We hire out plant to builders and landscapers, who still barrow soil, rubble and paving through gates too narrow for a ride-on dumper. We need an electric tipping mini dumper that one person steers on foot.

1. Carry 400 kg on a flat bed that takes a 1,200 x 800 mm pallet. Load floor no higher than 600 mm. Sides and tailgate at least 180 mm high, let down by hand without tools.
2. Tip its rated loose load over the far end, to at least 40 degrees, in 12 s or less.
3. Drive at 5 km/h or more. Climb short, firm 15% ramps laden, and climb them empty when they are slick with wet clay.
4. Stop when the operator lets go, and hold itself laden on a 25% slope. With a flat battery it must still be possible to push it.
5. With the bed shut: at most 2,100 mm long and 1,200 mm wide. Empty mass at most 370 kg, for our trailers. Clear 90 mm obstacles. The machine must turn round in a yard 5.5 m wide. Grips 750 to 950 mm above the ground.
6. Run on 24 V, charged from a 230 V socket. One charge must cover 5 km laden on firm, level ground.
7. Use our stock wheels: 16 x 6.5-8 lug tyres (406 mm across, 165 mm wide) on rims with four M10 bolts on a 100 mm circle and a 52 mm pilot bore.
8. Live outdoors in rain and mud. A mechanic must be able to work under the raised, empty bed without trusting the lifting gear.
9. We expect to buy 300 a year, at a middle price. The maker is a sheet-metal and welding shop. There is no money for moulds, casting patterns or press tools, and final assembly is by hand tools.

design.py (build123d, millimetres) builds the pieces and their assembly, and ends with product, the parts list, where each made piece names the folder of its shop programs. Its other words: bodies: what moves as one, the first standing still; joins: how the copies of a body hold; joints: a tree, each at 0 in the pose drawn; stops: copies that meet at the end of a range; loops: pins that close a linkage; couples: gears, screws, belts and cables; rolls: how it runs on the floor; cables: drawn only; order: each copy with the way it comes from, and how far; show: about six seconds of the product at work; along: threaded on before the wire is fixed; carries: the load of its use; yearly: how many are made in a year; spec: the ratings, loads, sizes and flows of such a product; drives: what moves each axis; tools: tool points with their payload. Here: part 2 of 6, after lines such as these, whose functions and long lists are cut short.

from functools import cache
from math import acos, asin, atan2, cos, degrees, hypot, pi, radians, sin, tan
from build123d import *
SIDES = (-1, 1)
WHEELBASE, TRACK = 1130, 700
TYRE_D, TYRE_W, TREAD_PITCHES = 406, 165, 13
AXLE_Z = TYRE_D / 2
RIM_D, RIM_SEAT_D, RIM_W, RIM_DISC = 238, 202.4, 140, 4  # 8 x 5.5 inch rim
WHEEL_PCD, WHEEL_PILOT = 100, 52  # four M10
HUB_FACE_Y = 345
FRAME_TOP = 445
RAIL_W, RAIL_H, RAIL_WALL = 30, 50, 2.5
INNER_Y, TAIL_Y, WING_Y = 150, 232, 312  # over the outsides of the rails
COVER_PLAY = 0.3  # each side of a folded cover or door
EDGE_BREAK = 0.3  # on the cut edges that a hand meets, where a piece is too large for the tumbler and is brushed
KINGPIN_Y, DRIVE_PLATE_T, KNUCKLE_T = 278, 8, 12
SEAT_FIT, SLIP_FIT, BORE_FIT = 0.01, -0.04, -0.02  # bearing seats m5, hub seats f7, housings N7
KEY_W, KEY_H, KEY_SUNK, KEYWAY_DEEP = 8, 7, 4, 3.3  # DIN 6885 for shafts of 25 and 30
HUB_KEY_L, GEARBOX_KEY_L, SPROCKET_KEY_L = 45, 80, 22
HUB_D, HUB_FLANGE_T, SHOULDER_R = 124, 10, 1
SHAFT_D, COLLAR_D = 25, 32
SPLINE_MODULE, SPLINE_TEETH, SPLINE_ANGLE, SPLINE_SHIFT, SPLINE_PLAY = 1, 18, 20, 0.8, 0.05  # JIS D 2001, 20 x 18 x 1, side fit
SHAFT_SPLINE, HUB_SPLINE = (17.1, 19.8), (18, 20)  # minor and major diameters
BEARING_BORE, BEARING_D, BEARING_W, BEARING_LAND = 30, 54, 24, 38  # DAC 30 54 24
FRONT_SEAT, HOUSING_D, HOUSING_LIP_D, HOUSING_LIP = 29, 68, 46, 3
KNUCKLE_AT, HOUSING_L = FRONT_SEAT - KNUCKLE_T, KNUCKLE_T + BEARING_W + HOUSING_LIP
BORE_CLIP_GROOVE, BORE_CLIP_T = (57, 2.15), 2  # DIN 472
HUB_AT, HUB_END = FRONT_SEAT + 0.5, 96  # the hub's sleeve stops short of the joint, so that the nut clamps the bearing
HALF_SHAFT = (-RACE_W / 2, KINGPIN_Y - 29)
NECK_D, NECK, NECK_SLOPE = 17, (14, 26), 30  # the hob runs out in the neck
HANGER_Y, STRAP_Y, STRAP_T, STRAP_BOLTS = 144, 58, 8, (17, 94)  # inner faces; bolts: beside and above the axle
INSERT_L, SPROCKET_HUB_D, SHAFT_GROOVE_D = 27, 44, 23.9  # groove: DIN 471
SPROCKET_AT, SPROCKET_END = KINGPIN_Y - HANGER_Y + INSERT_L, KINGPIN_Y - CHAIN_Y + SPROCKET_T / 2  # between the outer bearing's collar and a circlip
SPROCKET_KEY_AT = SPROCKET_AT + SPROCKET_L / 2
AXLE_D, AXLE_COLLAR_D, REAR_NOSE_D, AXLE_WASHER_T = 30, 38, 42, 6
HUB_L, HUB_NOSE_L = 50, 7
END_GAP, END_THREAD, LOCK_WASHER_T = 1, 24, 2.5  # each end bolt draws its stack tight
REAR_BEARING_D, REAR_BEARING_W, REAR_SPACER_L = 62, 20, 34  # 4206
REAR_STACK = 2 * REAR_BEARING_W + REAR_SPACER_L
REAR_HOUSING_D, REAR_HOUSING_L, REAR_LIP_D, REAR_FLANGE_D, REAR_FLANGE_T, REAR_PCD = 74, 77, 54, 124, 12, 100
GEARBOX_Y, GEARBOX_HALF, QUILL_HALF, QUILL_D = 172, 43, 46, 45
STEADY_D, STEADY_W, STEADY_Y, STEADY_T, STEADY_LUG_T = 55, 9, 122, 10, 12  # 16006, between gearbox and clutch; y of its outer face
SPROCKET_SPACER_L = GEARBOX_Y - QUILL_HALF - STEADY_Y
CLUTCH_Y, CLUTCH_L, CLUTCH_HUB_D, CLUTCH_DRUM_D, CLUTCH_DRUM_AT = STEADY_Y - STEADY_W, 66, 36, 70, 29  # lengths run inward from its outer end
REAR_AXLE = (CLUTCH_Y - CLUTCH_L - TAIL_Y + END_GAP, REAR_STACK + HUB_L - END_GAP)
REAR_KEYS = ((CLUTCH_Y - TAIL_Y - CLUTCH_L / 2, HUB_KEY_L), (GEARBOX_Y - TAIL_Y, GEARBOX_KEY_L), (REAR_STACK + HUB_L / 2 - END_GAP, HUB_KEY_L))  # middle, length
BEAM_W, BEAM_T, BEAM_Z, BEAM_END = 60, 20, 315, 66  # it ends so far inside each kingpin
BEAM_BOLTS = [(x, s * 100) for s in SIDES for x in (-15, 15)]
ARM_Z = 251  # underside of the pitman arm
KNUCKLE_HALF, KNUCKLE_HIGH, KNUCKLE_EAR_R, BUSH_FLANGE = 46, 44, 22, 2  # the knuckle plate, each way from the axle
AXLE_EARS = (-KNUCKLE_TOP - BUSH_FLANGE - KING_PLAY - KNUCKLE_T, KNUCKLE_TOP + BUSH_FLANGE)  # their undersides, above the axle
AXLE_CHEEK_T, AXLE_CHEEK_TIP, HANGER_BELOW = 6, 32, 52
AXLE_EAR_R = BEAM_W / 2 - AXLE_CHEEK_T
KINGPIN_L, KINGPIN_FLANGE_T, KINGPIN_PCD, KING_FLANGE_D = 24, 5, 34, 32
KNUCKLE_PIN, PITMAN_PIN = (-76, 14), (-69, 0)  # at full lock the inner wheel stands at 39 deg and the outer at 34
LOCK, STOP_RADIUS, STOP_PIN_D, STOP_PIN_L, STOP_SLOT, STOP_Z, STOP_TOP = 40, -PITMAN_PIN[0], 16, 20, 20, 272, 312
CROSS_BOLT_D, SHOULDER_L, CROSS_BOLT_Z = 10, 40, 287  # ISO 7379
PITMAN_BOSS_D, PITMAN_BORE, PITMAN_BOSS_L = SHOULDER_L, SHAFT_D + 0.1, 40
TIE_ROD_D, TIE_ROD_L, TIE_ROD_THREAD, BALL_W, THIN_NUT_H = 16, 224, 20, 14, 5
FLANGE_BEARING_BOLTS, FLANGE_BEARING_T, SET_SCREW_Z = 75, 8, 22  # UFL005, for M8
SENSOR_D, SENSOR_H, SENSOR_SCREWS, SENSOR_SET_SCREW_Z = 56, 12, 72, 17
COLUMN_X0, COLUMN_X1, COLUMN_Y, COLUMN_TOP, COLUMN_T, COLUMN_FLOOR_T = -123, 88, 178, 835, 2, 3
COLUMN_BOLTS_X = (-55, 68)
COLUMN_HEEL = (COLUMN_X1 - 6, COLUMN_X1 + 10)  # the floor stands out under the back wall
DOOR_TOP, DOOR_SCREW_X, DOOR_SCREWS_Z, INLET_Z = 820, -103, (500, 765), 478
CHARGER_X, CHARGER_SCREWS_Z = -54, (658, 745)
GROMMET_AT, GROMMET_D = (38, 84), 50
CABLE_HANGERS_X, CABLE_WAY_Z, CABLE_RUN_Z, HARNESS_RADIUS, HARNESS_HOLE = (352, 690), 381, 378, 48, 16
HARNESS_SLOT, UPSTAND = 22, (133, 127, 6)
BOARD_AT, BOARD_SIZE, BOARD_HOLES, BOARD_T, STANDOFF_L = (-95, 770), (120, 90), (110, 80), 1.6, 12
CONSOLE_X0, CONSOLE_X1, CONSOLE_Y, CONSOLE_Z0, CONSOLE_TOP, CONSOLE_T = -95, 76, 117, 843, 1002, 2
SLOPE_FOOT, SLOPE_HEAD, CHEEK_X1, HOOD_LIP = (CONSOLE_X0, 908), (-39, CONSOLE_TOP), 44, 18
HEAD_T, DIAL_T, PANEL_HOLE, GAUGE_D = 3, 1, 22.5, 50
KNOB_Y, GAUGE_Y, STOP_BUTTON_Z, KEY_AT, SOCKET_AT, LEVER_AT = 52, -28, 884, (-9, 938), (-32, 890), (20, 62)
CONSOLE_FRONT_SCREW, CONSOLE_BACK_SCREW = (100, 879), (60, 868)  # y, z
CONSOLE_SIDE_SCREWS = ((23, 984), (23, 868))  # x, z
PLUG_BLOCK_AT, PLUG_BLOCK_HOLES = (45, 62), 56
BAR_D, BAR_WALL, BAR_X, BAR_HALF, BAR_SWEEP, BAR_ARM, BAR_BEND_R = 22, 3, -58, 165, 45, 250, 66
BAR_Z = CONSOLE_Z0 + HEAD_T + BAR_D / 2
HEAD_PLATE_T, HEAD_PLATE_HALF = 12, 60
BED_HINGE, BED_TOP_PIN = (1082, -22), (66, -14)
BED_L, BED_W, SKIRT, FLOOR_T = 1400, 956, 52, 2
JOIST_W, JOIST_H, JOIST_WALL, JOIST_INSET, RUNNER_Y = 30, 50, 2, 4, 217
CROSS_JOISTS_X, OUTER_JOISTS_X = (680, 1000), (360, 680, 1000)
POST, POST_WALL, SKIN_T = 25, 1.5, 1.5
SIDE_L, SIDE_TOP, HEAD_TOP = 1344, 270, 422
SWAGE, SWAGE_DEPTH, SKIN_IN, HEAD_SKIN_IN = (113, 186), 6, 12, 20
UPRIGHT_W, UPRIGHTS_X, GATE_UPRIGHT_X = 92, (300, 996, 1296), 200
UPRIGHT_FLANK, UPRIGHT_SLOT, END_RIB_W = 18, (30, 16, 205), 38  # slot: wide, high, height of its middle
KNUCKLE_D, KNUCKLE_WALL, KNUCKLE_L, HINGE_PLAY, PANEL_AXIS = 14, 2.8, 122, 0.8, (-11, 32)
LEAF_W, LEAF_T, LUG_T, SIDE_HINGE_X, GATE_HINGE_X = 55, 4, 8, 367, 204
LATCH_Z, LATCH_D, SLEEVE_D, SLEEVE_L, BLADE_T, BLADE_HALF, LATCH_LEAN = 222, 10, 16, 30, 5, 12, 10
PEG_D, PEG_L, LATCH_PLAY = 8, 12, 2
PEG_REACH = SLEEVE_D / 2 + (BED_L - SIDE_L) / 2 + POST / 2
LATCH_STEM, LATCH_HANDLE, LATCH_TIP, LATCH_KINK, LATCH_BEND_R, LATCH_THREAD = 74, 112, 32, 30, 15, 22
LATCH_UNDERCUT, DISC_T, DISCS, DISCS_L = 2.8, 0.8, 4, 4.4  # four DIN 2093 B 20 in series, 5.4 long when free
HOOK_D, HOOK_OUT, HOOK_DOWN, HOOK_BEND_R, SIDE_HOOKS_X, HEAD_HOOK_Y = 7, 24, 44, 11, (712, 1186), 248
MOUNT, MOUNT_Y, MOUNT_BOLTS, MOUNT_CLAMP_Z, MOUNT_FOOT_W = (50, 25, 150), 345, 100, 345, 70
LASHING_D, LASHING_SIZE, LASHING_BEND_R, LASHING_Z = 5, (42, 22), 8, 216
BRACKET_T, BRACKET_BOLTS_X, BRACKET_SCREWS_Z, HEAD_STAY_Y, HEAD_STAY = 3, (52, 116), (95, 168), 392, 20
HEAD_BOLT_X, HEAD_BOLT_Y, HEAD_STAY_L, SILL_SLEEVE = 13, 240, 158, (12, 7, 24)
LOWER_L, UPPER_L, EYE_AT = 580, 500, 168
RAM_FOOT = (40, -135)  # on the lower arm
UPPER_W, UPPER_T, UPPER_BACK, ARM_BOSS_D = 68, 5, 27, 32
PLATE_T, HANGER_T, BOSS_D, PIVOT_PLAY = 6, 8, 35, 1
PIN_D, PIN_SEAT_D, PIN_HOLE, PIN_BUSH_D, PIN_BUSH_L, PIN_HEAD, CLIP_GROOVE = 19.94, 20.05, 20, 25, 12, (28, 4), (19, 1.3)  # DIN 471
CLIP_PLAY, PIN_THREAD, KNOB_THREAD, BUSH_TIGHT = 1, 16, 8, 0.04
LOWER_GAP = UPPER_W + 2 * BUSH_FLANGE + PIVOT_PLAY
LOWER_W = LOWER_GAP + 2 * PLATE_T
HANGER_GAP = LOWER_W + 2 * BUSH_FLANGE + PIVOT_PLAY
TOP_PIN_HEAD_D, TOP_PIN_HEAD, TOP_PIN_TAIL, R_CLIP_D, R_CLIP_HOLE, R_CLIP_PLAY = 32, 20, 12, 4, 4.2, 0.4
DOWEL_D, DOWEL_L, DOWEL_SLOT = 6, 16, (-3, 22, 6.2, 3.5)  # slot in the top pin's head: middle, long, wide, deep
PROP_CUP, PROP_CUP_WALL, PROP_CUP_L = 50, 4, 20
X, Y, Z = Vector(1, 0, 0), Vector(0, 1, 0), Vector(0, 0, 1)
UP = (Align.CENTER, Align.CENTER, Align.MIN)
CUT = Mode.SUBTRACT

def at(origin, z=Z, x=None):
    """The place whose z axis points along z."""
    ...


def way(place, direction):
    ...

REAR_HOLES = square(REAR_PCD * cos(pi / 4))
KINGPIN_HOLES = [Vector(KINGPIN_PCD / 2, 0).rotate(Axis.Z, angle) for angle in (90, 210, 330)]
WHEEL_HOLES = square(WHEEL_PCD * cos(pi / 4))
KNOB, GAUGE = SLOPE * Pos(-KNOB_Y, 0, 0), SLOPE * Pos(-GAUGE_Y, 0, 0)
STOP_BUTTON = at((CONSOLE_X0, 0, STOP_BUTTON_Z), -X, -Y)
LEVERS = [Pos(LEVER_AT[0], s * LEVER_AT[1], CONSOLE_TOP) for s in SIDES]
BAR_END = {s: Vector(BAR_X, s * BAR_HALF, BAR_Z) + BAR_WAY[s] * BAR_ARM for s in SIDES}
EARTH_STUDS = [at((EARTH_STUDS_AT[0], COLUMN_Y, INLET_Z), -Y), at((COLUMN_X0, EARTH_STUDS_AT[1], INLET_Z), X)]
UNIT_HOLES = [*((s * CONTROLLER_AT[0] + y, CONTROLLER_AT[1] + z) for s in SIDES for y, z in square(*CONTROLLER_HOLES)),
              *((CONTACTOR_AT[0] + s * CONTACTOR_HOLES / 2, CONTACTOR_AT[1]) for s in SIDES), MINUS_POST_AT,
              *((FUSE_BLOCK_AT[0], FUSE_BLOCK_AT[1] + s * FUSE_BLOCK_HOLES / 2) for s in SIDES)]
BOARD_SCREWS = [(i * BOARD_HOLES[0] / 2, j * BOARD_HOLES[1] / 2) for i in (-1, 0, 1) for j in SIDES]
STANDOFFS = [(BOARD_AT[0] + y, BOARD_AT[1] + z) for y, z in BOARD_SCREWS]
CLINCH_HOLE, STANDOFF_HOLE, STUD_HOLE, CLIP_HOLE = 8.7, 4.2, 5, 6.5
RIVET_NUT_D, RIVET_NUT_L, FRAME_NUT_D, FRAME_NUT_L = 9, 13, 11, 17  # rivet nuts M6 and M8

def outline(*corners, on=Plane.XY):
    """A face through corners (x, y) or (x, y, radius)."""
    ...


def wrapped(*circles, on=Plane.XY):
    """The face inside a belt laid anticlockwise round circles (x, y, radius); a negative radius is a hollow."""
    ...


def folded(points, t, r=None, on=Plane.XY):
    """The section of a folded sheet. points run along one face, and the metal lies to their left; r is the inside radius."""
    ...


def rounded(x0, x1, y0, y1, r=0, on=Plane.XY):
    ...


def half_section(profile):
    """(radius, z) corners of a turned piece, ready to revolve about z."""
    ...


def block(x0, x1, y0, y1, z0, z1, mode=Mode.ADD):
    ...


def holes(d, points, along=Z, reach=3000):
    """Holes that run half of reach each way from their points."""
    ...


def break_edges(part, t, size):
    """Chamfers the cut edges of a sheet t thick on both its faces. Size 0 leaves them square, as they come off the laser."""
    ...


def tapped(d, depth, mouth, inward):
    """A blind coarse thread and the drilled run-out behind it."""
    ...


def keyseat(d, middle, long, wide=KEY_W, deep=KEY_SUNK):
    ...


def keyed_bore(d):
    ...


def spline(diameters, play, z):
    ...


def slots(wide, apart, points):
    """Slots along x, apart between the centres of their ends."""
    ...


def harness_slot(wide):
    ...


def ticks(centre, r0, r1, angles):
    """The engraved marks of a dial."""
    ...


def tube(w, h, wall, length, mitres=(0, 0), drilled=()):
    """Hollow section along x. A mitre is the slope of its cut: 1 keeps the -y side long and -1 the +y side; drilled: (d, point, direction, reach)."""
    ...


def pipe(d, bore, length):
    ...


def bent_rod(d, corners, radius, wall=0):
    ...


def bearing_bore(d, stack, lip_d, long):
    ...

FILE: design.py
REAR_OUTER_SPACER, REAR_INNER_SPACER = (REAR_BEARING_D - 0.2, 56), (AXLE_COLLAR_D, AXLE_D + 0.2)


def make_rear_outer_spacer():
    return pipe(*REAR_OUTER_SPACER, REAR_SPACER_L)


def make_rear_inner_spacer():
    return pipe(*REAR_INNER_SPACER, REAR_SPACER_L)


def make_sprocket_spacer():
    return pipe(AXLE_COLLAR_D, AXLE_D + 0.4, SPROCKET_SPACER_L)


def make_axle_washer():
    return pipe(REAR_NOSE_D, 11, AXLE_WASHER_T)


def stepped(*steps, lead=1):
    """The outside of a shaft from steps (d, from z, to z), with a lead-in at both ends."""
    points = [(d / 2, z) for d, *ends in steps for z in ends]
    (r0, z0), (r1, z1) = points[0], points[-1]
    return [(r0 - lead, z0), (r0, z0 + lead), *points[1:-1], (r1, z1 - lead), (r1 - lead, z1)]


def filleted(outside, *shoulders):
    """Rounds the inside corner of the shoulder at each of these z."""
    return [(r, z, SHOULDER_R) if z in shoulders and r < max(other for other, level in outside if level == z) else (r, z) for r, z in outside]


def solid_section(outside):
    return half_section([(0, outside[0][1]), *outside, (0, outside[-1][1])])


NECK_SIDES = [(d / 2, z + e * (d - NECK_D) / 2 / tan(radians(NECK_SLOPE))) for d, z, e in zip((SHAFT_SPLINE[1], SHAFT_D), NECK, SIDES)]
HALF_SHAFT_OUTSIDE = [(SHAFT_SPLINE[1] / 2 - 1, HALF_SHAFT[0]), (SHAFT_SPLINE[1] / 2, HALF_SHAFT[0] + 1), NECK_SIDES[0], *((NECK_D / 2, z) for z in NECK), NECK_SIDES[1],
                      (SHAFT_D / 2, HALF_SHAFT[1] - 1), (SHAFT_D / 2 - 1, HALF_SHAFT[1])]
AXLE_STEP_AT, AXLE_COLLAR_AT = CLUTCH_Y + SHOULDER_R - TAIL_Y, GEARBOX_Y + QUILL_HALF - TAIL_Y
REAR_AXLE_OUTSIDE = filleted(stepped((SHAFT_D + SLIP_FIT, REAR_AXLE[0], AXLE_STEP_AT), (AXLE_D + SLIP_FIT, AXLE_STEP_AT, AXLE_COLLAR_AT), (AXLE_COLLAR_D, AXLE_COLLAR_AT, 0),
                                     (AXLE_D + SEAT_FIT, 0, REAR_STACK), (AXLE_D + SLIP_FIT, REAR_STACK, REAR_AXLE[1])), AXLE_STEP_AT, AXLE_COLLAR_AT, 0)
REAR_KEY_SEATS = (SHAFT_D, AXLE_D, AXLE_D)
REAR_HOUSING_OUTSIDE = stepped((REAR_FLANGE_D, 0, REAR_FLANGE_T), (REAR_HOUSING_D, REAR_FLANGE_T, REAR_HOUSING_L))
REAR_HOUSING_INSIDE = bearing_bore(REAR_BEARING_D, REAR_STACK, REAR_LIP_D, REAR_HOUSING_L)


def make_half_shaft():
    """Bright bar h9, keyed to the sprocket and locked in both bearings; its spline slides in the joint."""
    with BuildPart() as p:
        revolve(solid_section(HALF_SHAFT_OUTSIDE), Axis.Z)
        with BuildSketch(Plane.XY.offset(HALF_SHAFT[0])):
            Circle(SHAFT_D / 2)
            add(spline(SHAFT_SPLINE, -SPLINE_PLAY, 0), mode=CUT)
        extrude(amount=NECK[0] - HALF_SHAFT[0], mode=CUT)
        keyseat(SHAFT_D, SPROCKET_KEY_AT, SPROCKET_KEY_L)
        revolve(rounded(SHAFT_GROOVE_D / 2, SHAFT_D, SPROCKET_END, SPROCKET_END + CLIP_GROOVE[1], on=Plane.XZ), Axis.Z, mode=CUT)
    return p.part


def make_rear_housing():
    """Two 4206 bearings stop on its lip; the drive plate shuts them in."""
    with BuildPart() as p:
        revolve(half_section(REAR_HOUSING_OUTSIDE + REAR_HOUSING_INSIDE[::-1]), Axis.Z)
        holes(11, REAR_HOLES)
    return p.part


def make_rear_axle():
    """Keyed to clutch, gearbox and hub; its collar parts the gearbox from the wheel's bearings."""
    with BuildPart() as p:
        revolve(solid_section(REAR_AXLE_OUTSIDE), Axis.Z)
        for d, seat in zip(REAR_KEY_SEATS, REAR_KEYS):
            keyseat(d, *seat)
        tapped(10, END_THREAD, (0, 0, REAR_AXLE[0]), Z)
        tapped(10, END_THREAD, (0, 0, REAR_AXLE[1]), -Z)
    return p.part


def hub_outside(near, face, long):
    """near: the steps up to the flange, on whose face the wheel bears."""
    return stepped(*near, (HUB_D, face - HUB_FLANGE_T, face), (HUB_PILOT_D, face, long), lead=0.5)


HUB_PILOT_D, HUB_SLEEVE_L = WHEEL_PILOT - 0.2, FRONT_SEAT + BEARING_W - HUB_AT
HUB_FACE, REAR_HUB_FACE = HUB_FACE_Y - KINGPIN_Y - HUB_AT, HUB_FACE_Y - TAIL_Y - REAR_STACK
HUB_OUTSIDE = filleted(hub_outside([(BEARING_BORE + SEAT_FIT, 0, HUB_SLEEVE_L), (BEARING_LAND, HUB_SLEEVE_L, HUB_FACE - HUB_FLANGE_T)], HUB_FACE, HUB_END - HUB_AT), HUB_SLEEVE_L, HUB_FACE - HUB_FLANGE_T)
REAR_HUB_OUTSIDE = hub_outside([(REAR_NOSE_D, 0, HUB_NOSE_L), (HUB_PILOT_D, HUB_NOSE_L, REAR_HUB_FACE - HUB_FLANGE_T)], REAR_HUB_FACE, HUB_L)


def make_hub():
    """Its sleeve is pressed into the wheel bearing, and the joint's stub passes its spline."""
    with BuildPart() as p:
        revolve(solid_section(HUB_OUTSIDE), Axis.Z)
        extrude(spline(HUB_SPLINE, 0, 0), HUB_END - HUB_AT, mode=CUT)
        holes(10, WHEEL_HOLES)
    return p.part


def make_rear_hub():
    """Its nose bears on a bearing's inner ring."""
    with BuildPart() as p:
        revolve(solid_section(REAR_HUB_OUTSIDE), Axis.Z)
        keyed_bore(AXLE_D)
        holes(10, WHEEL_HOLES)
    return p.part


def make_axle_beam(edge=EDGE_BREAK):
    with BuildPart() as p:
        extrude(rounded(-BEAM_W / 2, BEAM_W / 2, BEAM_END - KINGPIN_Y, KINGPIN_Y - BEAM_END), BEAM_T)
        holes(SHAFT_D + 7, [(0, 0)])
        holes(11, BEAM_BOLTS)
        holes(10, [(0, s * FLANGE_BEARING_BOLTS / 2) for s in SIDES])  # room for the tips of the steering bearing's bolts
        break_edges(p.part, BEAM_T, edge)
    return p.part


UNDER_BEAM = BEAM_Z - AXLE_Z


def bearing_holes():
    """For a flange bearing that stands upright on the origin."""
    holes(SHAFT_D + 7, [(0, 0)])
    holes(8, [(0, s * FLANGE_BEARING_BOLTS / 2) for s in SIDES])


def make_shaft_hanger():
    """Carries the half shaft's outer bearing, and backs the axle's cheeks. Origin on the axle."""
    with BuildPart() as p:
        extrude(rounded(-BEAM_W / 2, BEAM_W / 2, -HANGER_BELOW, UNDER_BEAM), KNUCKLE_T)
        bearing_holes()
    return p.part


def make_strap_lug():
    """Origin on the axle."""
    x, z = STRAP_BOLTS
    with BuildPart() as p:
        extrude(outline((-BEAM_W / 2, UNDER_BEAM), (-BEAM_W / 2, z - 14, 5), (BEAM_W / 2, z - 14, 5), (BEAM_W / 2, UNDER_BEAM)), KNUCKLE_T)
        holes(10, [(s * x, z) for s in SIDES])
    return p.part


def make_bearing_strap():
    """Carries the half shaft's inner bearing, and butts against the beam; it comes off to let sprocket and guard in. Origin on the axle."""
    x, z = STRAP_BOLTS
    with BuildPart() as p:
        extrude(wrapped((0, -FLANGE_BEARING_BOLTS / 2, 12), (0, 0, 27), (BEAM_W / 2, UNDER_BEAM, 0), (-BEAM_W / 2, UNDER_BEAM, 0), (0, 0, 27)), STRAP_T)
        bearing_holes()
        holes(11, [(s * x, z) for s in SIDES])
    return p.part


def make_axle_cheek():
    """Two of these reach from the beam round the joint and its boot, and hold both ears. Origin on the joint, +x inboard."""
    back, tip, outside = KINGPIN_Y - HANGER_Y - KNUCKLE_T, AXLE_CHEEK_TIP, AXLE_EARS[1] + KNUCKLE_T + 6
    throat = [(tip, AXLE_EARS[1] - 6, 3), (50, 36, 15), (88, 24, 15)]
    with BuildPart() as p:
        extrude(outline((back, UNDER_BEAM), (BEAM_END, UNDER_BEAM), (tip, outside, 3), *throat, *((x, -y, r) for x, y, r in throat[::-1]),
                        (tip, -outside, 3), (80, -outside, 30), (back, -HANGER_BELOW)), AXLE_CHEEK_T)
    return p.part


def make_axle_ear():
    """Origin on the kingpin, +y toward the wheel; reamed in line with its mate."""
    with BuildPart() as p:
        extrude(wrapped((0, 0, AXLE_EAR_R), (-AXLE_EAR_R, -BEAM_END, 0), (AXLE_EAR_R, -BEAM_END, 0)), KNUCKLE_T)
        holes(PIN_HOLE, [(0, 0)])
        holes(6, KINGPIN_HOLES)
    return p.part


def make_knuckle_plate():
    """Origin on the axle."""
    with BuildPart() as p:
        extrude(rounded(-KNUCKLE_HALF, KNUCKLE_HALF, -KNUCKLE_HIGH, KNUCKLE_HIGH, 10), KNUCKLE_T)
        holes(HOUSING_D + 0.4, [(0, 0)])
    return p.part


def make_knuckle_ear():
    """One above the joint and one below it. Origin on the kingpin, +y toward the wheel."""
    with BuildPart() as p:
        extrude(wrapped((0, 0, KNUCKLE_EAR_R), *((s * (KNUCKLE_HALF - 19), FRONT_SEAT + 4, 3) for s in (1, -1))), KNUCKLE_T)
        holes(PIN_BUSH_D, [(0, 0)])
    return p.part


def make_knuckle_arm():
    """Straddles the knuckle plate's edge at the axle's height, so that one knuckle serves either side. Origin on the kingpin, +y toward the wheel."""
    root = 6 - KNUCKLE_HALF
    with BuildPart() as p:
        extrude(wrapped((*KNUCKLE_PIN, 12), (root, KNUCKLE_AT - 14, 0), (root, FRONT_SEAT + 12, 0)), KNUCKLE_T)
        block(-KNUCKLE_HALF, 0, KNUCKLE_AT - 0.2, FRONT_SEAT + 0.2, 0, KNUCKLE_T, CUT)
        holes(10.2, [KNUCKLE_PIN])
    return p.part


KINGPIN_OUTSIDE = stepped((PIN_D, -KINGPIN_L, 0), (2 * AXLE_EAR_R, 0, KINGPIN_FLANGE_T))


def make_kingpin():
    """One from above and one from below; the flange is screwed to the axle's ear."""
    with BuildPart() as p:
        revolve(solid_section(KINGPIN_OUTSIDE), Axis.Z)
        holes(6.6, KINGPIN_HOLES)
    return p.part


# ---------------------------------------------------------------- steering, column and console

def make_pitman_arm():
    with BuildPart() as p:
        extrude(wrapped((0, 0, 26), (*PITMAN_PIN, 14)), KNUCKLE_T)
        holes(SHAFT_D + 1, [(0, 0)])
        holes(10.2, [PITMAN_PIN])
    return p.part


def make_pitman_boss():
    with BuildPart() as p:
        add(pipe(PITMAN_BOSS_D, PITMAN_BORE, PITMAN_BOSS_L))
        holes(CROSS_BOLT_D, [(0, 0, CROSS_BOLT_Z - ARM_Z - KNUCKLE_T)], X)
    return p.part


def make_stop_pin():
    """A sleeve on the pitman arm; the tie rods' bolt passes through it."""
    return pipe(STOP_PIN_D, STOP_PIN_D - 2 * KNUCKLE_WALL, STOP_PIN_L)


def make_tie_rod():
    with BuildPart() as p:
        Cylinder(TIE_ROD_D / 2, TIE_ROD_L, align=UP)
        tapped(10, TIE_ROD_THREAD, (0, 0, 0), Z)
        tapped(10, TIE_ROD_THREAD, (0, 0, TIE_ROD_L), -Z)
    return p.part


def make_tie_spacer():
    """Lifts a rod end clear of the knuckle arm."""
    return pipe(SLEEVE_D, SLEEVE_D - 2 * KNUCKLE_WALL, THIN_NUT_H)


STEERING_SHAFT_OUTSIDE = stepped((SHAFT_D, 0, CONSOLE_Z0 + HEAD_T + HEAD_PLATE_T + 8 - ARM_Z), lead=1.5)  # it stands out of the head plate for its weld
HEAD_SPACER, HEAD_SPACER_L = (COLLAR_D, SHAFT_D + 0.4), CONSOLE_Z0 - COLUMN_TOP + COLUMN_T + 2


def make_steering_shaft():
    """Bright bar h9, left bare and greased below the head, so that it slides through both bearings."""
    with BuildPart() as p:
        revolve(solid_section(STEERING_SHAFT_OUTSIDE), Axis.Z)
        holes(CROSS_BOLT_D, [(0, 0, CROSS_BOLT_Z - ARM_Z)], X)
    return p.part


def make_head_spacer():
    """Stands on the upper bearing's inner ring, and sets the height of the steering head."""
    return pipe(*HEAD_SPACER, HEAD_SPACER_L)


def make_head_plate():
    """Takes the operator's weight and steering from the handlebar to the shaft. Origin on the steering axis."""
    bar = BAR_X + BAR_D / 2
    with BuildPart() as p:
        extrude(wrapped((0, 0, 26), (bar + 8, HEAD_PLATE_HALF, 0), (bar, HEAD_PLATE_HALF, 0), (bar, -HEAD_PLATE_HALF, 0), (bar + 8, -HEAD_PLATE_HALF, 0)), HEAD_PLATE_T)
        holes(SHAFT_D + 0.4, [(0, 0)])
    return p.part


def make_head_tray(edge=EDGE_BREAK):
    """Carries the console. Origin on the steering axis."""
    front, back, half = CONSOLE_X0 + CONSOLE_T, CONSOLE_X1 - CONSOLE_T, CONSOLE_Y - 2 * CONSOLE_T - 4.5
    with BuildPart() as p:
        extrude(folded([(front, 48), (front, 0), (back, 0), (back, 38)], HEAD_T, on=Plane.XZ), half, both=True)
        extrude(rounded(-60, 60, 20, 60, 5, Plane.YZ.offset(front)), HEAD_T, mode=CUT)  # passes the stop button
        holes(SHAFT_D + 0.2, [(0, 0)])
        holes(HARNESS_HOLE, [(HARNESS_RADIUS, 0)])
        holes(5.5, [(PLUG_BLOCK_AT[0], PLUG_BLOCK_AT[1] + s * PLUG_BLOCK_HOLES / 2) for s in SIDES])
        for x, (y, z) in ((front, CONSOLE_FRONT_SCREW), (back, CONSOLE_BACK_SCREW)):
            holes(CLINCH_HOLE, [(x, s * y, z - CONSOLE_Z0) for s in SIDES], X, 20)
        break_edges(p.part, HEAD_T, edge)
    return p.part


BAR_CORNERS = [v - Vector(BAR_X, 0, BAR_Z) for v in (BAR_END[-1], Vector(BAR_X, -BAR_HALF, BAR_Z), Vector(BAR_X, BAR_HALF, BAR_Z), BAR_END[1])]


def make_handlebar():
    return bent_rod(BAR_D, BAR_CORNERS, BAR_BEND_R, BAR_WALL)


def make_column_shell(edge=EDGE_BREAK):
    """Origin on the steering axis at its lower edge."""
    with BuildPart() as p:
        extrude(folded([(COLUMN_X0, -COLUMN_Y), (COLUMN_X1, -COLUMN_Y), (COLUMN_X1, COLUMN_Y), (COLUMN_X0, COLUMN_Y)], COLUMN_T), COLUMN_TOP - COLUMN_T - FRAME_TOP)
        block(*COLUMN_HEEL, -COLUMN_Y, COLUMN_Y, 0, COLUMN_FLOOR_T, CUT)
        holes(6.6, [(DOOR_SCREW_X, 0, z - FRAME_TOP) for z in DOOR_SCREWS_Z], Y)
        holes(5.5, [(CHARGER_X, -COLUMN_Y, z - FRAME_TOP) for z in CHARGER_SCREWS_Z], Y, 20)
        holes(5.5, [(0, y, z - FRAME_TOP) for y, z in UNIT_HOLES], X)
        holes(STANDOFF_HOLE, [(0, y, z - FRAME_TOP) for y, z in STANDOFFS], X)
        holes(STUD_HOLE, [EARTH_STUDS[0].position - Z * FRAME_TOP], Y, 20)
        break_edges(p.part, COLUMN_T, edge)
    return p.part


def make_column_floor(edge=EDGE_BREAK):
    """Its heel stands out behind the shell."""
    half = [(COLUMN_X0, COLUMN_T - COLUMN_Y), (COLUMN_HEEL[0], COLUMN_T - COLUMN_Y), (COLUMN_HEEL[0], -COLUMN_Y), (COLUMN_HEEL[1], -COLUMN_Y, 3)]
    with BuildPart() as p:
        extrude(outline(*half, *((x, -y, *radius) for x, y, *radius in half[::-1])), COLUMN_FLOOR_T)
        break_edges(p.part, COLUMN_FLOOR_T, edge)
        holes(SHAFT_D + 10, [(0, 0)])
        holes(5.5, [(0, s * SENSOR_SCREWS / 2) for s in SIDES])
        extrude(slots(6, 24, [(-50, y) for y in range(-90, 91, 20)]), COLUMN_FLOOR_T, mode=CUT)  # air comes in here, and leaves under the lid's lip
        holes(GROMMET_D, [(GROMMET_AT[0], s * GROMMET_AT[1]) for s in SIDES])
        holes(9, [(x, s * (INNER_Y - RAIL_W / 2)) for x in COLUMN_BOLTS_X for s in SIDES])
    return p.part


def make_column_lid(edge=EDGE_BREAK):
    """Origin on the steering axis in its upper face; its lip sheds rain over the door."""
    with BuildPart() as p:
        extrude(folded([(COLUMN_X1 + 3, 0), (COLUMN_X0 - 8, 0), (COLUMN_X0 - 8, -14)], COLUMN_T, on=Plane.XZ), COLUMN_Y + 2, both=True)
        fillet(p.edges().filter_by(Axis.Z).group_by(Axis.X)[-1], 5)
        break_edges(p.part, COLUMN_T, edge)
        holes(COLLAR_D + 2, [(0, 0)])
        holes(9, [(0, s * FLANGE_BEARING_BOLTS / 2) for s in SIDES])
        extrude(harness_slot(HARNESS_SLOT), COLUMN_T, dir=-Z, mode=CUT)  # the console's harness swings here
    return p.part


def make_upstand():
    """Seal welded on the lid round all its holes, and roofed by the head tray at any lock."""
    return pipe(*UPSTAND)


DOOR_Z = FRAME_TOP + COLUMN_FLOOR_T + 0.5


def make_column_door(edge=EDGE_BREAK):
    y = COLUMN_Y - COLUMN_T - COVER_PLAY
    with BuildPart() as p:
        extrude(folded([(32, y), (0, y), (0, -y), (32, -y)], COLUMN_T), DOOR_TOP - DOOR_Z)
        holes(CLINCH_HOLE, [(DOOR_SCREW_X - COLUMN_X0, 0, z - DOOR_Z) for z in DOOR_SCREWS_Z], Y)
        holes(PANEL_HOLE, [(0, 0, INLET_Z - DOOR_Z)], X)
        holes(STUD_HOLE, [EARTH_STUDS[1].position - Z * DOOR_Z], X)
        break_edges(p.part, COLUMN_T, edge)
    return p.part


CONSOLE = Pos(0, 0, CONSOLE_Z0)


def make_console_hood(edge=EDGE_BREAK):
    """Front, slope and top, with a lip that sheds rain over the back. Origin on the steering axis at the console's lower edge."""
    down = lambda x, z: (x, z - CONSOLE_Z0)
    with BuildPart() as p:
        extrude(folded([*(down(CONSOLE_X1 + 3, CONSOLE_TOP - z) for z in (HOOD_LIP, 0)), down(*SLOPE_HEAD), down(*SLOPE_FOOT), (CONSOLE_X0, 0)], CONSOLE_T, on=Plane.XZ), CONSOLE_Y - CONSOLE_T, both=True)
        for d, place in ((GAUGE_D + 0.5, GAUGE), *((PANEL_HOLE, place) for place in (KNOB, STOP_BUTTON, *LEVERS))):
            holes(d, [place.position - CONSOLE.position], way(place, Z), 10)
        holes(6.6, [(CONSOLE_X0, s * CONSOLE_FRONT_SCREW[0], CONSOLE_FRONT_SCREW[1] - CONSOLE_Z0) for s in SIDES], X, 10)
        break_edges(p.part, CONSOLE_T, edge)
    return p.part


def cheek(controls):
    down = lambda x, z, *r: (x, z - CONSOLE_Z0, *r)
    notch = (BAR_X - BAR_D / 2 - 2, BAR_X + BAR_D / 2 + 10, BAR_Z + BAR_D / 2 + 2 - CONSOLE_Z0)
    with BuildPart() as p:
        extrude(outline((CONSOLE_X0, 0), (notch[0], 0), (notch[0], notch[2], 10), (notch[1], notch[2], 10), (notch[1], 0), (CHEEK_X1, 0),
                        down(CHEEK_X1, CONSOLE_TOP), down(*SLOPE_HEAD, 2 * CONSOLE_T), down(*SLOPE_FOOT, 2 * CONSOLE_T)), CONSOLE_T)
        holes(6.6, [down(*screw) for screw in CONSOLE_SIDE_SCREWS])
        if controls:
            holes(PANEL_HOLE, [down(*control) for control in controls])
    return p.part


def make_right_cheek():
    return cheek([KEY_AT, SOCKET_AT])


def make_left_cheek():
    return cheek([KEY_AT])


def make_console_back(edge=EDGE_BREAK):
    y = CONSOLE_Y - CONSOLE_T - COVER_PLAY
    with BuildPart() as p:
        extrude(folded([(12, -y), (CONSOLE_X1, -y), (CONSOLE_X1, y), (12, y)], CONSOLE_T), CONSOLE_TOP - CONSOLE_T - 0.5 - CONSOLE_Z0)
        holes(CLINCH_HOLE, [(x, 0, z - CONSOLE_Z0) for x, z in CONSOLE_SIDE_SCREWS], Y)
        holes(6.6, [(0, s * CONSOLE_BACK_SCREW[0], CONSOLE_BACK_SCREW[1] - CONSOLE_Z0) for s in SIDES], X)
        break_edges(p.part, CONSOLE_T, edge)
    return p.part


SPEED_TICKS = ((-KNOB_Y, 0), 28, 35, range(-45, 226, 27))
KEY_TICKS = ((0, 0), 28, 42, (45, 90, 135))


def make_fascia(edge=EDGE_BREAK):
    with BuildPart() as p:
        extrude(rounded(-110, 110, -49, 49, 4), DIAL_T)
        break_edges(p.part, DIAL_T, edge)
        holes(PANEL_HOLE, [(-KNOB_Y, 0)])
        holes(GAUGE_D + 0.5, [(-GAUGE_Y, 0)])
        ticks(*SPEED_TICKS)
    return p.part


def make_key_dial():
    with BuildPart() as p:
        with BuildSketch():
            Circle(48)
            Rectangle(100, 50, align=(Align.CENTER, Align.MAX), mode=CUT)
            Circle(17)
            Circle(PANEL_HOLE / 2, mode=CUT)
        extrude(amount=DIAL_T)
        ticks(*KEY_TICKS)
    return p.part


def make_stop_collar():
    with BuildPart() as p:
        extrude(wrapped((0, -3, 30), (-36, -26, 2), (36, -26, 2)), DIAL_T)
        holes(PANEL_HOLE, [(0, 0)])
    return p.part


def make_tipping_plate():
    """Clamped under the tipping lever's base. Its engraved words forbid tipping solid loads, and are left out."""
    with BuildPart() as p:
        extrude(rounded(-26, 26, -90, 26, 4), DIAL_T)
        holes(PANEL_HOLE, [(0, 0)])
    return p.part


def make_control_board():
    with BuildPart() as p:
        extrude(rounded(-BOARD_SIZE[0] / 2, BOARD_SIZE[0] / 2, -BOARD_SIZE[1] / 2, BOARD_SIZE[1] / 2), BOARD_T)
        holes(3.2, BOARD_SCREWS)
    return p.part


# ---------------------------------------------------------------- hoist

def make_lower_arm_plate(edge=EDGE_BREAK):
    """Origin on the base pin; its heel carries the cylinder's foot."""
    with BuildPart() as p:
        extrude(wrapped((0, 0, 34), (*RAM_FOOT, 28), (190, -142, -80), (LOWER_L, 0, 36)), PLATE_T)
        holes(BOSS_D + 0.3, [(0, 0)])
        holes(PIN_HOLE, [(LOWER_L, 0), RAM_FOOT])
        break_edges(p.part, PLATE_T, edge)
    return p.part


def make_lower_arm_web():
    with BuildPart() as p:
        extrude(rounded(0, 150, -LOWER_GAP / 2, LOWER_GAP / 2), UPPER_T)
        extrude(rounded(30, 70, -12, 12, 4), UPPER_T, mode=CUT)
    return p.part


def make_base_boss():
    return pipe(BOSS_D, PIN_BUSH_D, LOWER_W)


def make_upper_arm(edge=EDGE_BREAK):
    """A channel that is open toward the cylinder. Origin on the knee, its back toward -z."""
    half = UPPER_W / 2
    with BuildPart() as p:
        extrude(folded([(-half, 46), (-half, -UPPER_BACK), (half, -UPPER_BACK), (half, 46)], UPPER_T, on=Plane.YZ.offset(-24)), UPPER_L + 48)
        extrude(outline((-24, -40), (UPPER_L + 24, -40), (UPPER_L + 24, 24, 20), (EYE_AT + 60, 26, 60), (EYE_AT, 44, 30), (-24, 24, 20), on=Plane.XZ), UPPER_W, both=True, mode=Mode.INTERSECT)
        holes(PIN_BUSH_D, [(0, 0, 0), (UPPER_L, 0, 0)], Y)
        holes(PIN_HOLE, [(EYE_AT, 0, 0)], Y)
        break_edges(p.part, UPPER_T, edge)
    return p.part

def make_arm_boss():
    return pipe(ARM_BOSS_D, PIN_BUSH_D, UPPER_W - 2 * UPPER_T)


def pin_outside(grip, seat):
    return stepped((PIN_HEAD[0], -PIN_HEAD[1], 0), (PIN_SEAT_D, 0, seat), (PIN_D, seat, grip + CLIP_PLAY + CLIP_GROOVE[1] + 4))


def pin(grip, seat):
    """The head bears on z = 0; the knurled seat under it is pressed into the first plate, and a circlip groove lies just beyond the grip."""
    with BuildPart() as p:
        revolve(solid_section(pin_outside(grip, seat)), Axis.Z)
        revolve(rounded(CLIP_GROOVE[0] / 2, PIN_D, grip + CLIP_PLAY, grip + CLIP_PLAY + CLIP_GROOVE[1], on=Plane.XZ), Axis.Z, mode=CUT)
    return p.part


BASE_GRIP, HINGE_GRIP = HANGER_GAP + 2 * HANGER_T, JOIST_W + 2 * PLATE_T
TOP_PIN_OUTSIDE = stepped((TOP_PIN_HEAD_D, -TOP_PIN_HEAD, 0), (PIN_D, 0, LOWER_W + TOP_PIN_TAIL), lead=2)
R_CLIP_AT = LOWER_W + R_CLIP_PLAY + R_CLIP_D / 2
R_CLIP_TURN = 180  # the clip's eye points to the tail, clear of the rest cross when the bed sinks into its buffers


def make_base_pin():
    return pin(BASE_GRIP, HANGER_T)


def make_knee_pin():
    return pin(LOWER_W, PLATE_T)


def make_top_pin():
    """A pull pin: with its R-clip out, the knob on its head draws it and uncouples the bed from the hoist. A dowel in the rib keeps it from turning."""
    with BuildPart() as p:
        revolve(solid_section(TOP_PIN_OUTSIDE), Axis.Z)
        tapped(KNOB_THREAD, PIN_THREAD, (0, 0, -TOP_PIN_HEAD), Z)
        holes(R_CLIP_HOLE, [(0, 0, R_CLIP_AT)], X)
        keyseat(TOP_PIN_HEAD_D, *DOWEL_SLOT)
    return p.part


def make_eye_pin():
    return pin(UPPER_W, UPPER_T)


def make_hinge_pin():
    return pin(HINGE_GRIP, PLATE_T)


# ---------------------------------------------------------------- bed

def make_bed_floor(edge=EDGE_BREAK):
    """A tray with its skirt folded down all round."""
    half, corner = BED_W / 2, 2 * FLOOR_T + 0.5
    with BuildPart() as p:
        extrude(folded([(BED_L, 0), (BED_L, SKIRT), (0, SKIRT), (0, 0)], FLOOR_T, on=Plane.XZ), half - corner, both=True)
        extrude(folded([(half, 0), (half, SKIRT), (-half, SKIRT), (-half, 0)], FLOOR_T, on=Plane.YZ.offset(corner)), BED_L - 2 * corner)
        holes(9, [(x, 0, SKIRT / 2) for x in BRACKET_BOLTS_X], Y)
        holes(RIVET_NUT_D, [(HEAD_BOLT_X, s * HEAD_BOLT_Y) for s in SIDES])
        break_edges(p.part, FLOOR_T, edge)
    return p.part


def joist(length, drilled=()):
    return tube(JOIST_W, JOIST_H, JOIST_WALL, length, drilled=drilled)


END_JOIST_L, JOIST_X0 = BED_W - 2 * JOIST_INSET, JOIST_INSET + JOIST_W


def make_front_joist():
    return joist(END_JOIST_L, [(RIVET_NUT_D + 5, (END_JOIST_L / 2 + s * HEAD_BOLT_Y, JOIST_INSET + JOIST_W / 2 - HEAD_BOLT_X - 2, JOIST_H / 2), Z, 10) for s in SIDES])


def make_rear_joist(edge=EDGE_BREAK):
    """Its ends can be felt under the skirt's corners, and are deburred."""
    with BuildPart() as p:
        add(joist(END_JOIST_L))
        if edge:
            chamfer(p.faces().filter_by(Axis.X).edges(), edge)
    return p.part


def make_bed_runner():
    return joist(BED_L - 2 * JOIST_X0)


def make_cross_joist():
    return joist(2 * RUNNER_Y - JOIST_W)


def make_outer_joist():
    return joist(END_JOIST_L / 2 - RUNNER_Y - JOIST_W / 2)


def make_prop_cup():
    """Catches the prop's tip under the joist; its rear wall keeps the tip from sliding down the sloping bed."""
    return tube(PROP_CUP, PROP_CUP, PROP_CUP_WALL, PROP_CUP_L)


def make_top_pin_rib(edge=EDGE_BREAK):
    """Origin on the top pin; it stiffens the floor over the folded hoist."""
    x0, x1, top = JOIST_X0 - BED_TOP_PIN[0], CROSS_JOISTS_X[0] - JOIST_W / 2 - BED_TOP_PIN[0], JOIST_H - BED_TOP_PIN[1]
    with BuildPart() as p:
        extrude(wrapped((x1, top, 0), (x0, top, 0), (x0, top - JOIST_H, 0), (0, 0, 21), (110, top - 72, -40), (x1, top - 32, 0)), PLATE_T)
        holes(PIN_HOLE, [(0, 0)])
        holes(DOWEL_D, [(TOP_PIN_HEAD_D / 2, 0)])
        break_edges(p.part, PLATE_T, edge)
    return p.part


def make_bed_lug():
    """Origin on the bed's hinge."""
    with BuildPart() as p:
        extrude(wrapped((0, 0, 20), (38, 56, 4), (-38, 56, 4)), PLATE_T)
        holes(PIN_HOLE, [(0, 0)])
    return p.part


def frame_bar(length, drilled=()):
    return tube(POST, POST, POST_WALL, length, (1, 1), drilled)


def make_side_rail():
    return frame_bar(SIDE_L)


def make_end_rail():
    return frame_bar(BED_W)


def make_head_sill():
    """A sleeve passes its upper wall and bears on the lower one."""
    return frame_bar(BED_W, [(d, (BED_W / 2 + s * HEAD_BOLT_Y, e * POST / 2, POST / 2 - HEAD_BOLT_X), Y, 10) for s in SIDES for e, d in ((-1, 6.6), (1, SILL_SLEEVE[0] + 0.5))])


def make_sill_sleeve():
    return pipe(*SILL_SLEEVE)


def make_panel_post():
    return frame_bar(SIDE_TOP - SKIRT)


def make_head_post():
    """Drilled through both walls, so that it serves either side."""
    return frame_bar(HEAD_TOP - SKIRT, [(RIVET_NUT_D, (z - SKIRT, 0, 0), Z, 100) for z in BRACKET_SCREWS_Z])


def make_head_stay():
    return tube(HEAD_STAY, HEAD_STAY, POST_WALL, HEAD_STAY_L, drilled=[(RIVET_NUT_D, (z - SKIRT - POST, 0, -HEAD_STAY / 2), Z, 10) for z in BRACKET_SCREWS_Z])


def swaged_skin(length):
    """The sheet inside a panel's frame, with a band folded inward along it."""
    ramp = SWAGE_DEPTH / tan(radians(25))
    low, high = SWAGE
    with BuildPart() as p:
        extrude(folded([(0, SIDE_TOP - POST), (0, high), (SWAGE_DEPTH, high - ramp), (SWAGE_DEPTH, low + ramp), (0, low), (0, SKIRT + POST)], SKIN_T, on=Plane.YZ), length / 2 - POST, both=True)
    return p.part


def make_side_skin():
    return swaged_skin(SIDE_L)


def make_gate_skin():
    return swaged_skin(BED_W)


def make_head_skin():
    with BuildPart() as p:
        extrude(rounded(POST - BED_W / 2, BED_W / 2 - POST, SKIRT + POST, HEAD_TOP - POST), SKIN_T)
    return p.part


MOUNT_Z = HEAD_TOP - POST - MOUNT[2] - 1
MOUNT_BOLTS_Z = [MOUNT_Z + MOUNT[2] / 2 + s * MOUNT_BOLTS / 2 for s in SIDES]


def flank(x0, x1):
    """The slope of a rib, from its face down to where its edge lies on the skin."""
    slope = atan2(SKIN_IN, UPRIGHT_FLANK)
    return [(x0, 0), (x1, SKIN_IN - SKIN_T * cos(slope))]


RIB_L = SIDE_TOP - SKIRT - 2 * POST


def make_upright():
    """A rib with sloped flanks."""
    half, (wide, high, middle) = UPRIGHT_W / 2, UPRIGHT_SLOT
    right = flank(half - UPRIGHT_FLANK, half)
    with BuildPart() as p:
        extrude(folded([(-x, y) for x, y in right[::-1]] + right, SKIN_T), RIB_L)
        extrude(rounded(-wide / 2, wide / 2, -high / 2, high / 2, 4, Plane(origin=(0, 0, middle - SKIRT - POST), x_dir=X, z_dir=Y)), SKIN_T, mode=CUT)
    return p.part


def make_end_rib():
    """Widens a side's front post. Origin on the post, at half height."""
    with BuildPart() as p:
        extrude(folded([(0, 0), *flank(END_RIB_W - UPRIGHT_FLANK, END_RIB_W)], SKIN_T), RIB_L / 2, both=True)
    return p.part


def make_extension_mount():
    """Its three screws take a load guard above the headboard."""
    front = [(RIVET_NUT_D, (z - MOUNT_Z, 0, -MOUNT[1] / 2), Z, 10) for z in MOUNT_BOLTS_Z]
    return tube(MOUNT[0], MOUNT[1], POST_WALL, MOUNT[2], drilled=[*front, (RIVET_NUT_D, (MOUNT_CLAMP_Z - MOUNT_Z, -MOUNT[0] / 2, 0), Y, 10)])


def make_mount_foot():
    with BuildPart() as p:
        extrude(outline((-MOUNT_FOOT_W / 2, 0), (-MOUNT_FOOT_W / 2, -MOUNT[1], 3), (MOUNT_FOOT_W / 2, -MOUNT[1], 3), (MOUNT_FOOT_W / 2, 0)), BRACKET_T)
        holes(6, [(0, -MOUNT[1] / 2)])  # drain
    return p.part


LASHING_CORNERS = [(k * LASHING_SIZE[0], 0, e * LASHING_SIZE[1] / 2) for k, e in ((0, -1), (1, -1), (1, 1), (0, 1))]


def make_lashing_eye():
    return bent_rod(LASHING_D, LASHING_CORNERS, LASHING_BEND_R)


HOOK_CORNERS = [(0, 0, 0), (0, -HOOK_OUT, 0), (0, -HOOK_OUT, -HOOK_DOWN)]


def make_rope_hook():
    return bent_rod(HOOK_D, HOOK_CORNERS, HOOK_BEND_R)


def corner_bracket(reach, top, screws_y):
    """Ties the headboard's right post to the skirt. Origin at the bed's corner, +y inward."""
    t, fold = BRACKET_T, (SKIRT + 2, 150)
    with BuildPart() as p:
        extrude(folded([(-t, reach), (-t, -t), (24, -t)], t, on=Plane.XY.offset(fold[0])), fold[1] - fold[0])
        extrude(folded([(-t, 14), (-t, -t), (24, -t)], t, on=Plane.XY.offset(2)), fold[0] - 2)
        extrude(outline((t + 2, fold[1]), (reach, fold[1]), (reach, top, 6), (t + 2, top, 6), on=Plane.YZ), -t)
        extrude(outline((24, 2), (135, 2, 8), (135, SKIRT - 2, 8), (24, SKIRT - 2), on=Plane.XZ), t)
        holes(9, [(x, 0, SKIRT / 2) for x in BRACKET_BOLTS_X], Y)
        holes(6.6, [(0, y, z) for y in screws_y for z in BRACKET_SCREWS_Z], X, 10)
    return p.part


def make_right_corner_bracket():
    return corner_bracket(42, 184, [POST / 2])


def make_left_corner_bracket():
    with BuildPart() as p:
        add(corner_bracket(106, 200, [POST / 2, BED_W / 2 - HEAD_STAY_Y]))
        mirror(about=Plane.XZ, mode=Mode.REPLACE)
    return p.part


def make_hinge_leaf():
    with BuildPart() as p:
        extrude(rounded(-LEAF_W / 2, LEAF_W / 2, 0, SKIRT + POST - 5 - PANEL_AXIS[1], 2), LEAF_T)
    return p.part


def make_hinge_knuckle():
    return pipe(KNUCKLE_D, KNUCKLE_D - 2 * KNUCKLE_WALL, KNUCKLE_L)


def make_panel_lug():
    """Origin on the panel's hinge; the open panel hangs against its outer edge."""
    with BuildPart() as p:
        extrude(outline((PANEL_AXIS[0], -30, 3), (-PANEL_AXIS[0], -30), (-PANEL_AXIS[0], 12), (PANEL_AXIS[0], 12, 8)), LUG_T)
        holes(8, [(0, 0)])
    return p.part


def make_latch_sleeve():
    return pipe(SLEEVE_D, SLEEVE_D - 2 * KNUCKLE_WALL, SLEEVE_L)


LATCH_CORNERS = [(0, 0, 0), (0, 0, LATCH_STEM), (LATCH_HANDLE, 0, LATCH_STEM), (LATCH_HANDLE + LATCH_TIP * cos(radians(LATCH_KINK)), 0, LATCH_STEM + LATCH_TIP * sin(radians(LATCH_KINK)))]


def make_latch_handle():
    """Its stem ends in an M10 thread at z = 0."""
    return bent_rod(LATCH_D, LATCH_CORNERS, LATCH_BEND_R)


def make_latch_hook():
    """Origin on the handle's stem. It drops over the peg and lies on the side's post; its far wall curls under the peg, so that a load seats it."""
    h, r = BLADE_HALF, PEG_D / 2
    near, far = PEG_REACH - r - LATCH_PLAY, PEG_REACH + r + LATCH_PLAY
    with BuildPart() as p:
        extrude(outline((-h, -h, h - 1), (far + 12, -h, 3), (far + 12, h, 6), (-h, h, h - 1)), BLADE_T)
        extrude(outline((near - 3, -h), (far - LATCH_UNDERCUT, -h), (far, 0), (far, r, 2), (near, r, 2)), BLADE_T, mode=CUT)
        holes(LATCH_D + 0.2, [(0, 0)])
    return p.part


def make_latch_peg():
    return pipe(PEG_D, 0, PEG_L)


# ---------------------------------------------------------------- bought: wheels and drive

def make_tyre():
    """16 x 6.5-8 tubeless tyre: whole and split chevrons in turn, each arm with a pocket, and shoulder lugs."""
    r, w, seat, flange = TYRE_D / 2, TYRE_W / 2, RIM_SEAT_D / 2, RIM_W / 2
    step = 360 / TREAD_PITCHES
    outside = [(r - 10, 28), (r - 17, w - 6, 18), (150, w - 2.5, 60), (138, w - 3.5), (137, w - 2), (133, w - 2.5), (132, w - 4.5), (RIM_D / 2 + 2, w - 6), (RIM_D / 2 + 1, flange), (seat, flange)]
    inside = [(seat, flange - 12), (RIM_D / 2, flange - 8), (r - 21, w - 13, 20)]
    half = outside + inside
    mirrored = lambda corners: [(x, -z, *radius) for x, z, *radius in corners[::-1]]
    arm = lambda z0, z1, wide: [(0.8 * (z - 25) + e * wide / 2, z) for z, e in ((z0, -1), (z1, -1), (z1, 1), (z0, 1))]
    blocks = []
    for arms in ([arm(0, 42, 26) + mirrored(arm(0, 42, 26))[1:-1]], [arm(6, 48, 26), mirrored(arm(6, 48, 26))]):
        with BuildPart() as chevron:
            for corners in arms:
                extrude(outline(*corners, on=Plane.YZ.offset(r - 18)), 20, dir=X)
            Cylinder(r, TYRE_W, mode=Mode.INTERSECT)
            for corners in (arm(13, 37, 9), mirrored(arm(13, 37, 9))):
                extrude(outline(*corners, on=Plane.YZ.offset(r - 5)), 10, dir=X, mode=CUT)
        blocks.append(chevron.part)
    lugs = []
    for inner, reach in ((52, 158), (56, 168)):
        with BuildPart() as lug:
            revolve(half_section([(r - 17, inner), (r - 3, inner), (r - 7, w - 4, 6), (r - 26, w), (reach, w), (reach, w - 8), (r - 30, w - 11), (r - 18, 60)]), Axis.Z, step / 3)
        lugs.append(lug.part)
    with BuildPart() as p:
        revolve(half_section(half + mirrored(half)), Axis.Z)
        shoulder = [Rot(0, 0, (k / 2 + 0.1) * step) * lug for k, lug in enumerate(lugs)]
        pattern = [blocks[0], Rot(0, 0, step / 2) * blocks[1], *shoulder, *(mirror(lug, Plane.XY, mode=Mode.PRIVATE) for lug in shoulder)]
        add([Rot(0, 0, k * step) * shape for k in range(TREAD_PITCHES) for shape in pattern])
    return p.part


VALVE = at((RIM_SEAT_D / 2 - 2.75, 0, 54), -X)


def make_rim():
    """Pressed steel rim with a well; the disc's inner face lies 5 inside the middle."""
    seat, flange, t, disc = RIM_SEAT_D / 2, RIM_W / 2, 2.5, HUB_FACE_Y - TRACK / 2
    half = [(RIM_D / 2, flange + 8), (RIM_D / 2, flange), (seat, flange), (seat, 36), (seat - 11, 24)]
    inside = [(RIM_D / 2 - t, flange + 8), (RIM_D / 2 - t - 2, flange + t, 3), (seat - t, flange + t, 6), (seat - t, 37, 6), (seat - 11 - t, 25, 6)]
    opposite = lambda corners: [(r, -z, *radius) for r, z, *radius in corners]
    with BuildPart() as p:
        revolve(half_section(half + opposite(half)[::-1] + opposite(inside) + inside[::-1]), Axis.Z)
        revolve(folded([(WHEEL_PILOT / 2, disc), (66, disc), (74, disc + 7), (seat - 12, disc + 7)], RIM_DISC, on=Plane.XZ), Axis.Z)
        holes(11, WHEEL_HOLES)
    return p.part


def make_valve():
    with BuildPart() as p:
        revolve(half_section([(0, 0), (7, 0), (4, 8), (4, 14), (4.5, 14), (4.5, 22, 1.5), (0, 22)]), Axis.Z)
    return p.part


def eased_ring(d, bore, wide):
    """An inner ring, chamfered to clear a shoulder's fillet."""
    r, c = bore / 2, SHOULDER_R
    with BuildPart() as p:
        revolve(half_section([(r + c, 0), (d / 2, 0), (d / 2, wide), (r + c, wide), (r, wide - c), (r, c)]), Axis.Z)
    return p.part


def make_bearing_inner():
    return eased_ring(BEARING_LAND + 2, BEARING_BORE, BEARING_W)


def make_bearing_outer():
    return pipe(BEARING_D, BEARING_LAND + 2.6, BEARING_W)


def make_bore_clip():
    with BuildPart() as p:
        with BuildSketch():
            Circle(BORE_CLIP_GROOVE[0] / 2)
            with Locations((0.8, 0)):
                Circle(BEARING_D / 2 - 2.8, mode=CUT)
            Rectangle(BEARING_D, 8, align=(Align.MIN, Align.CENTER), mode=CUT)
        extrude(amount=BORE_CLIP_T)
    return p.part


def make_steady_inner():
    return pipe(AXLE_COLLAR_D + 0.6, AXLE_D, STEADY_W)


def make_steady_outer():
    return pipe(STEADY_D, AXLE_COLLAR_D + 1.2, STEADY_W)


def make_rear_bearing_inner():
    return eased_ring(REAR_NOSE_D + 0.6, AXLE_D, REAR_BEARING_W)


def make_rear_bearing_outer():
    return pipe(REAR_BEARING_D, REAR_NOSE_D + 1.2, REAR_BEARING_W)


@cache
def make_key(long):
    """Lies along z on the plane x = 0."""
    with BuildPart() as p:
        with BuildSketch(Plane(origin=(0, 0, 0), x_dir=Z, z_dir=X)):
            SlotOverall(long, KEY_W)
        extrude(amount=KEY_H)
    return p.part
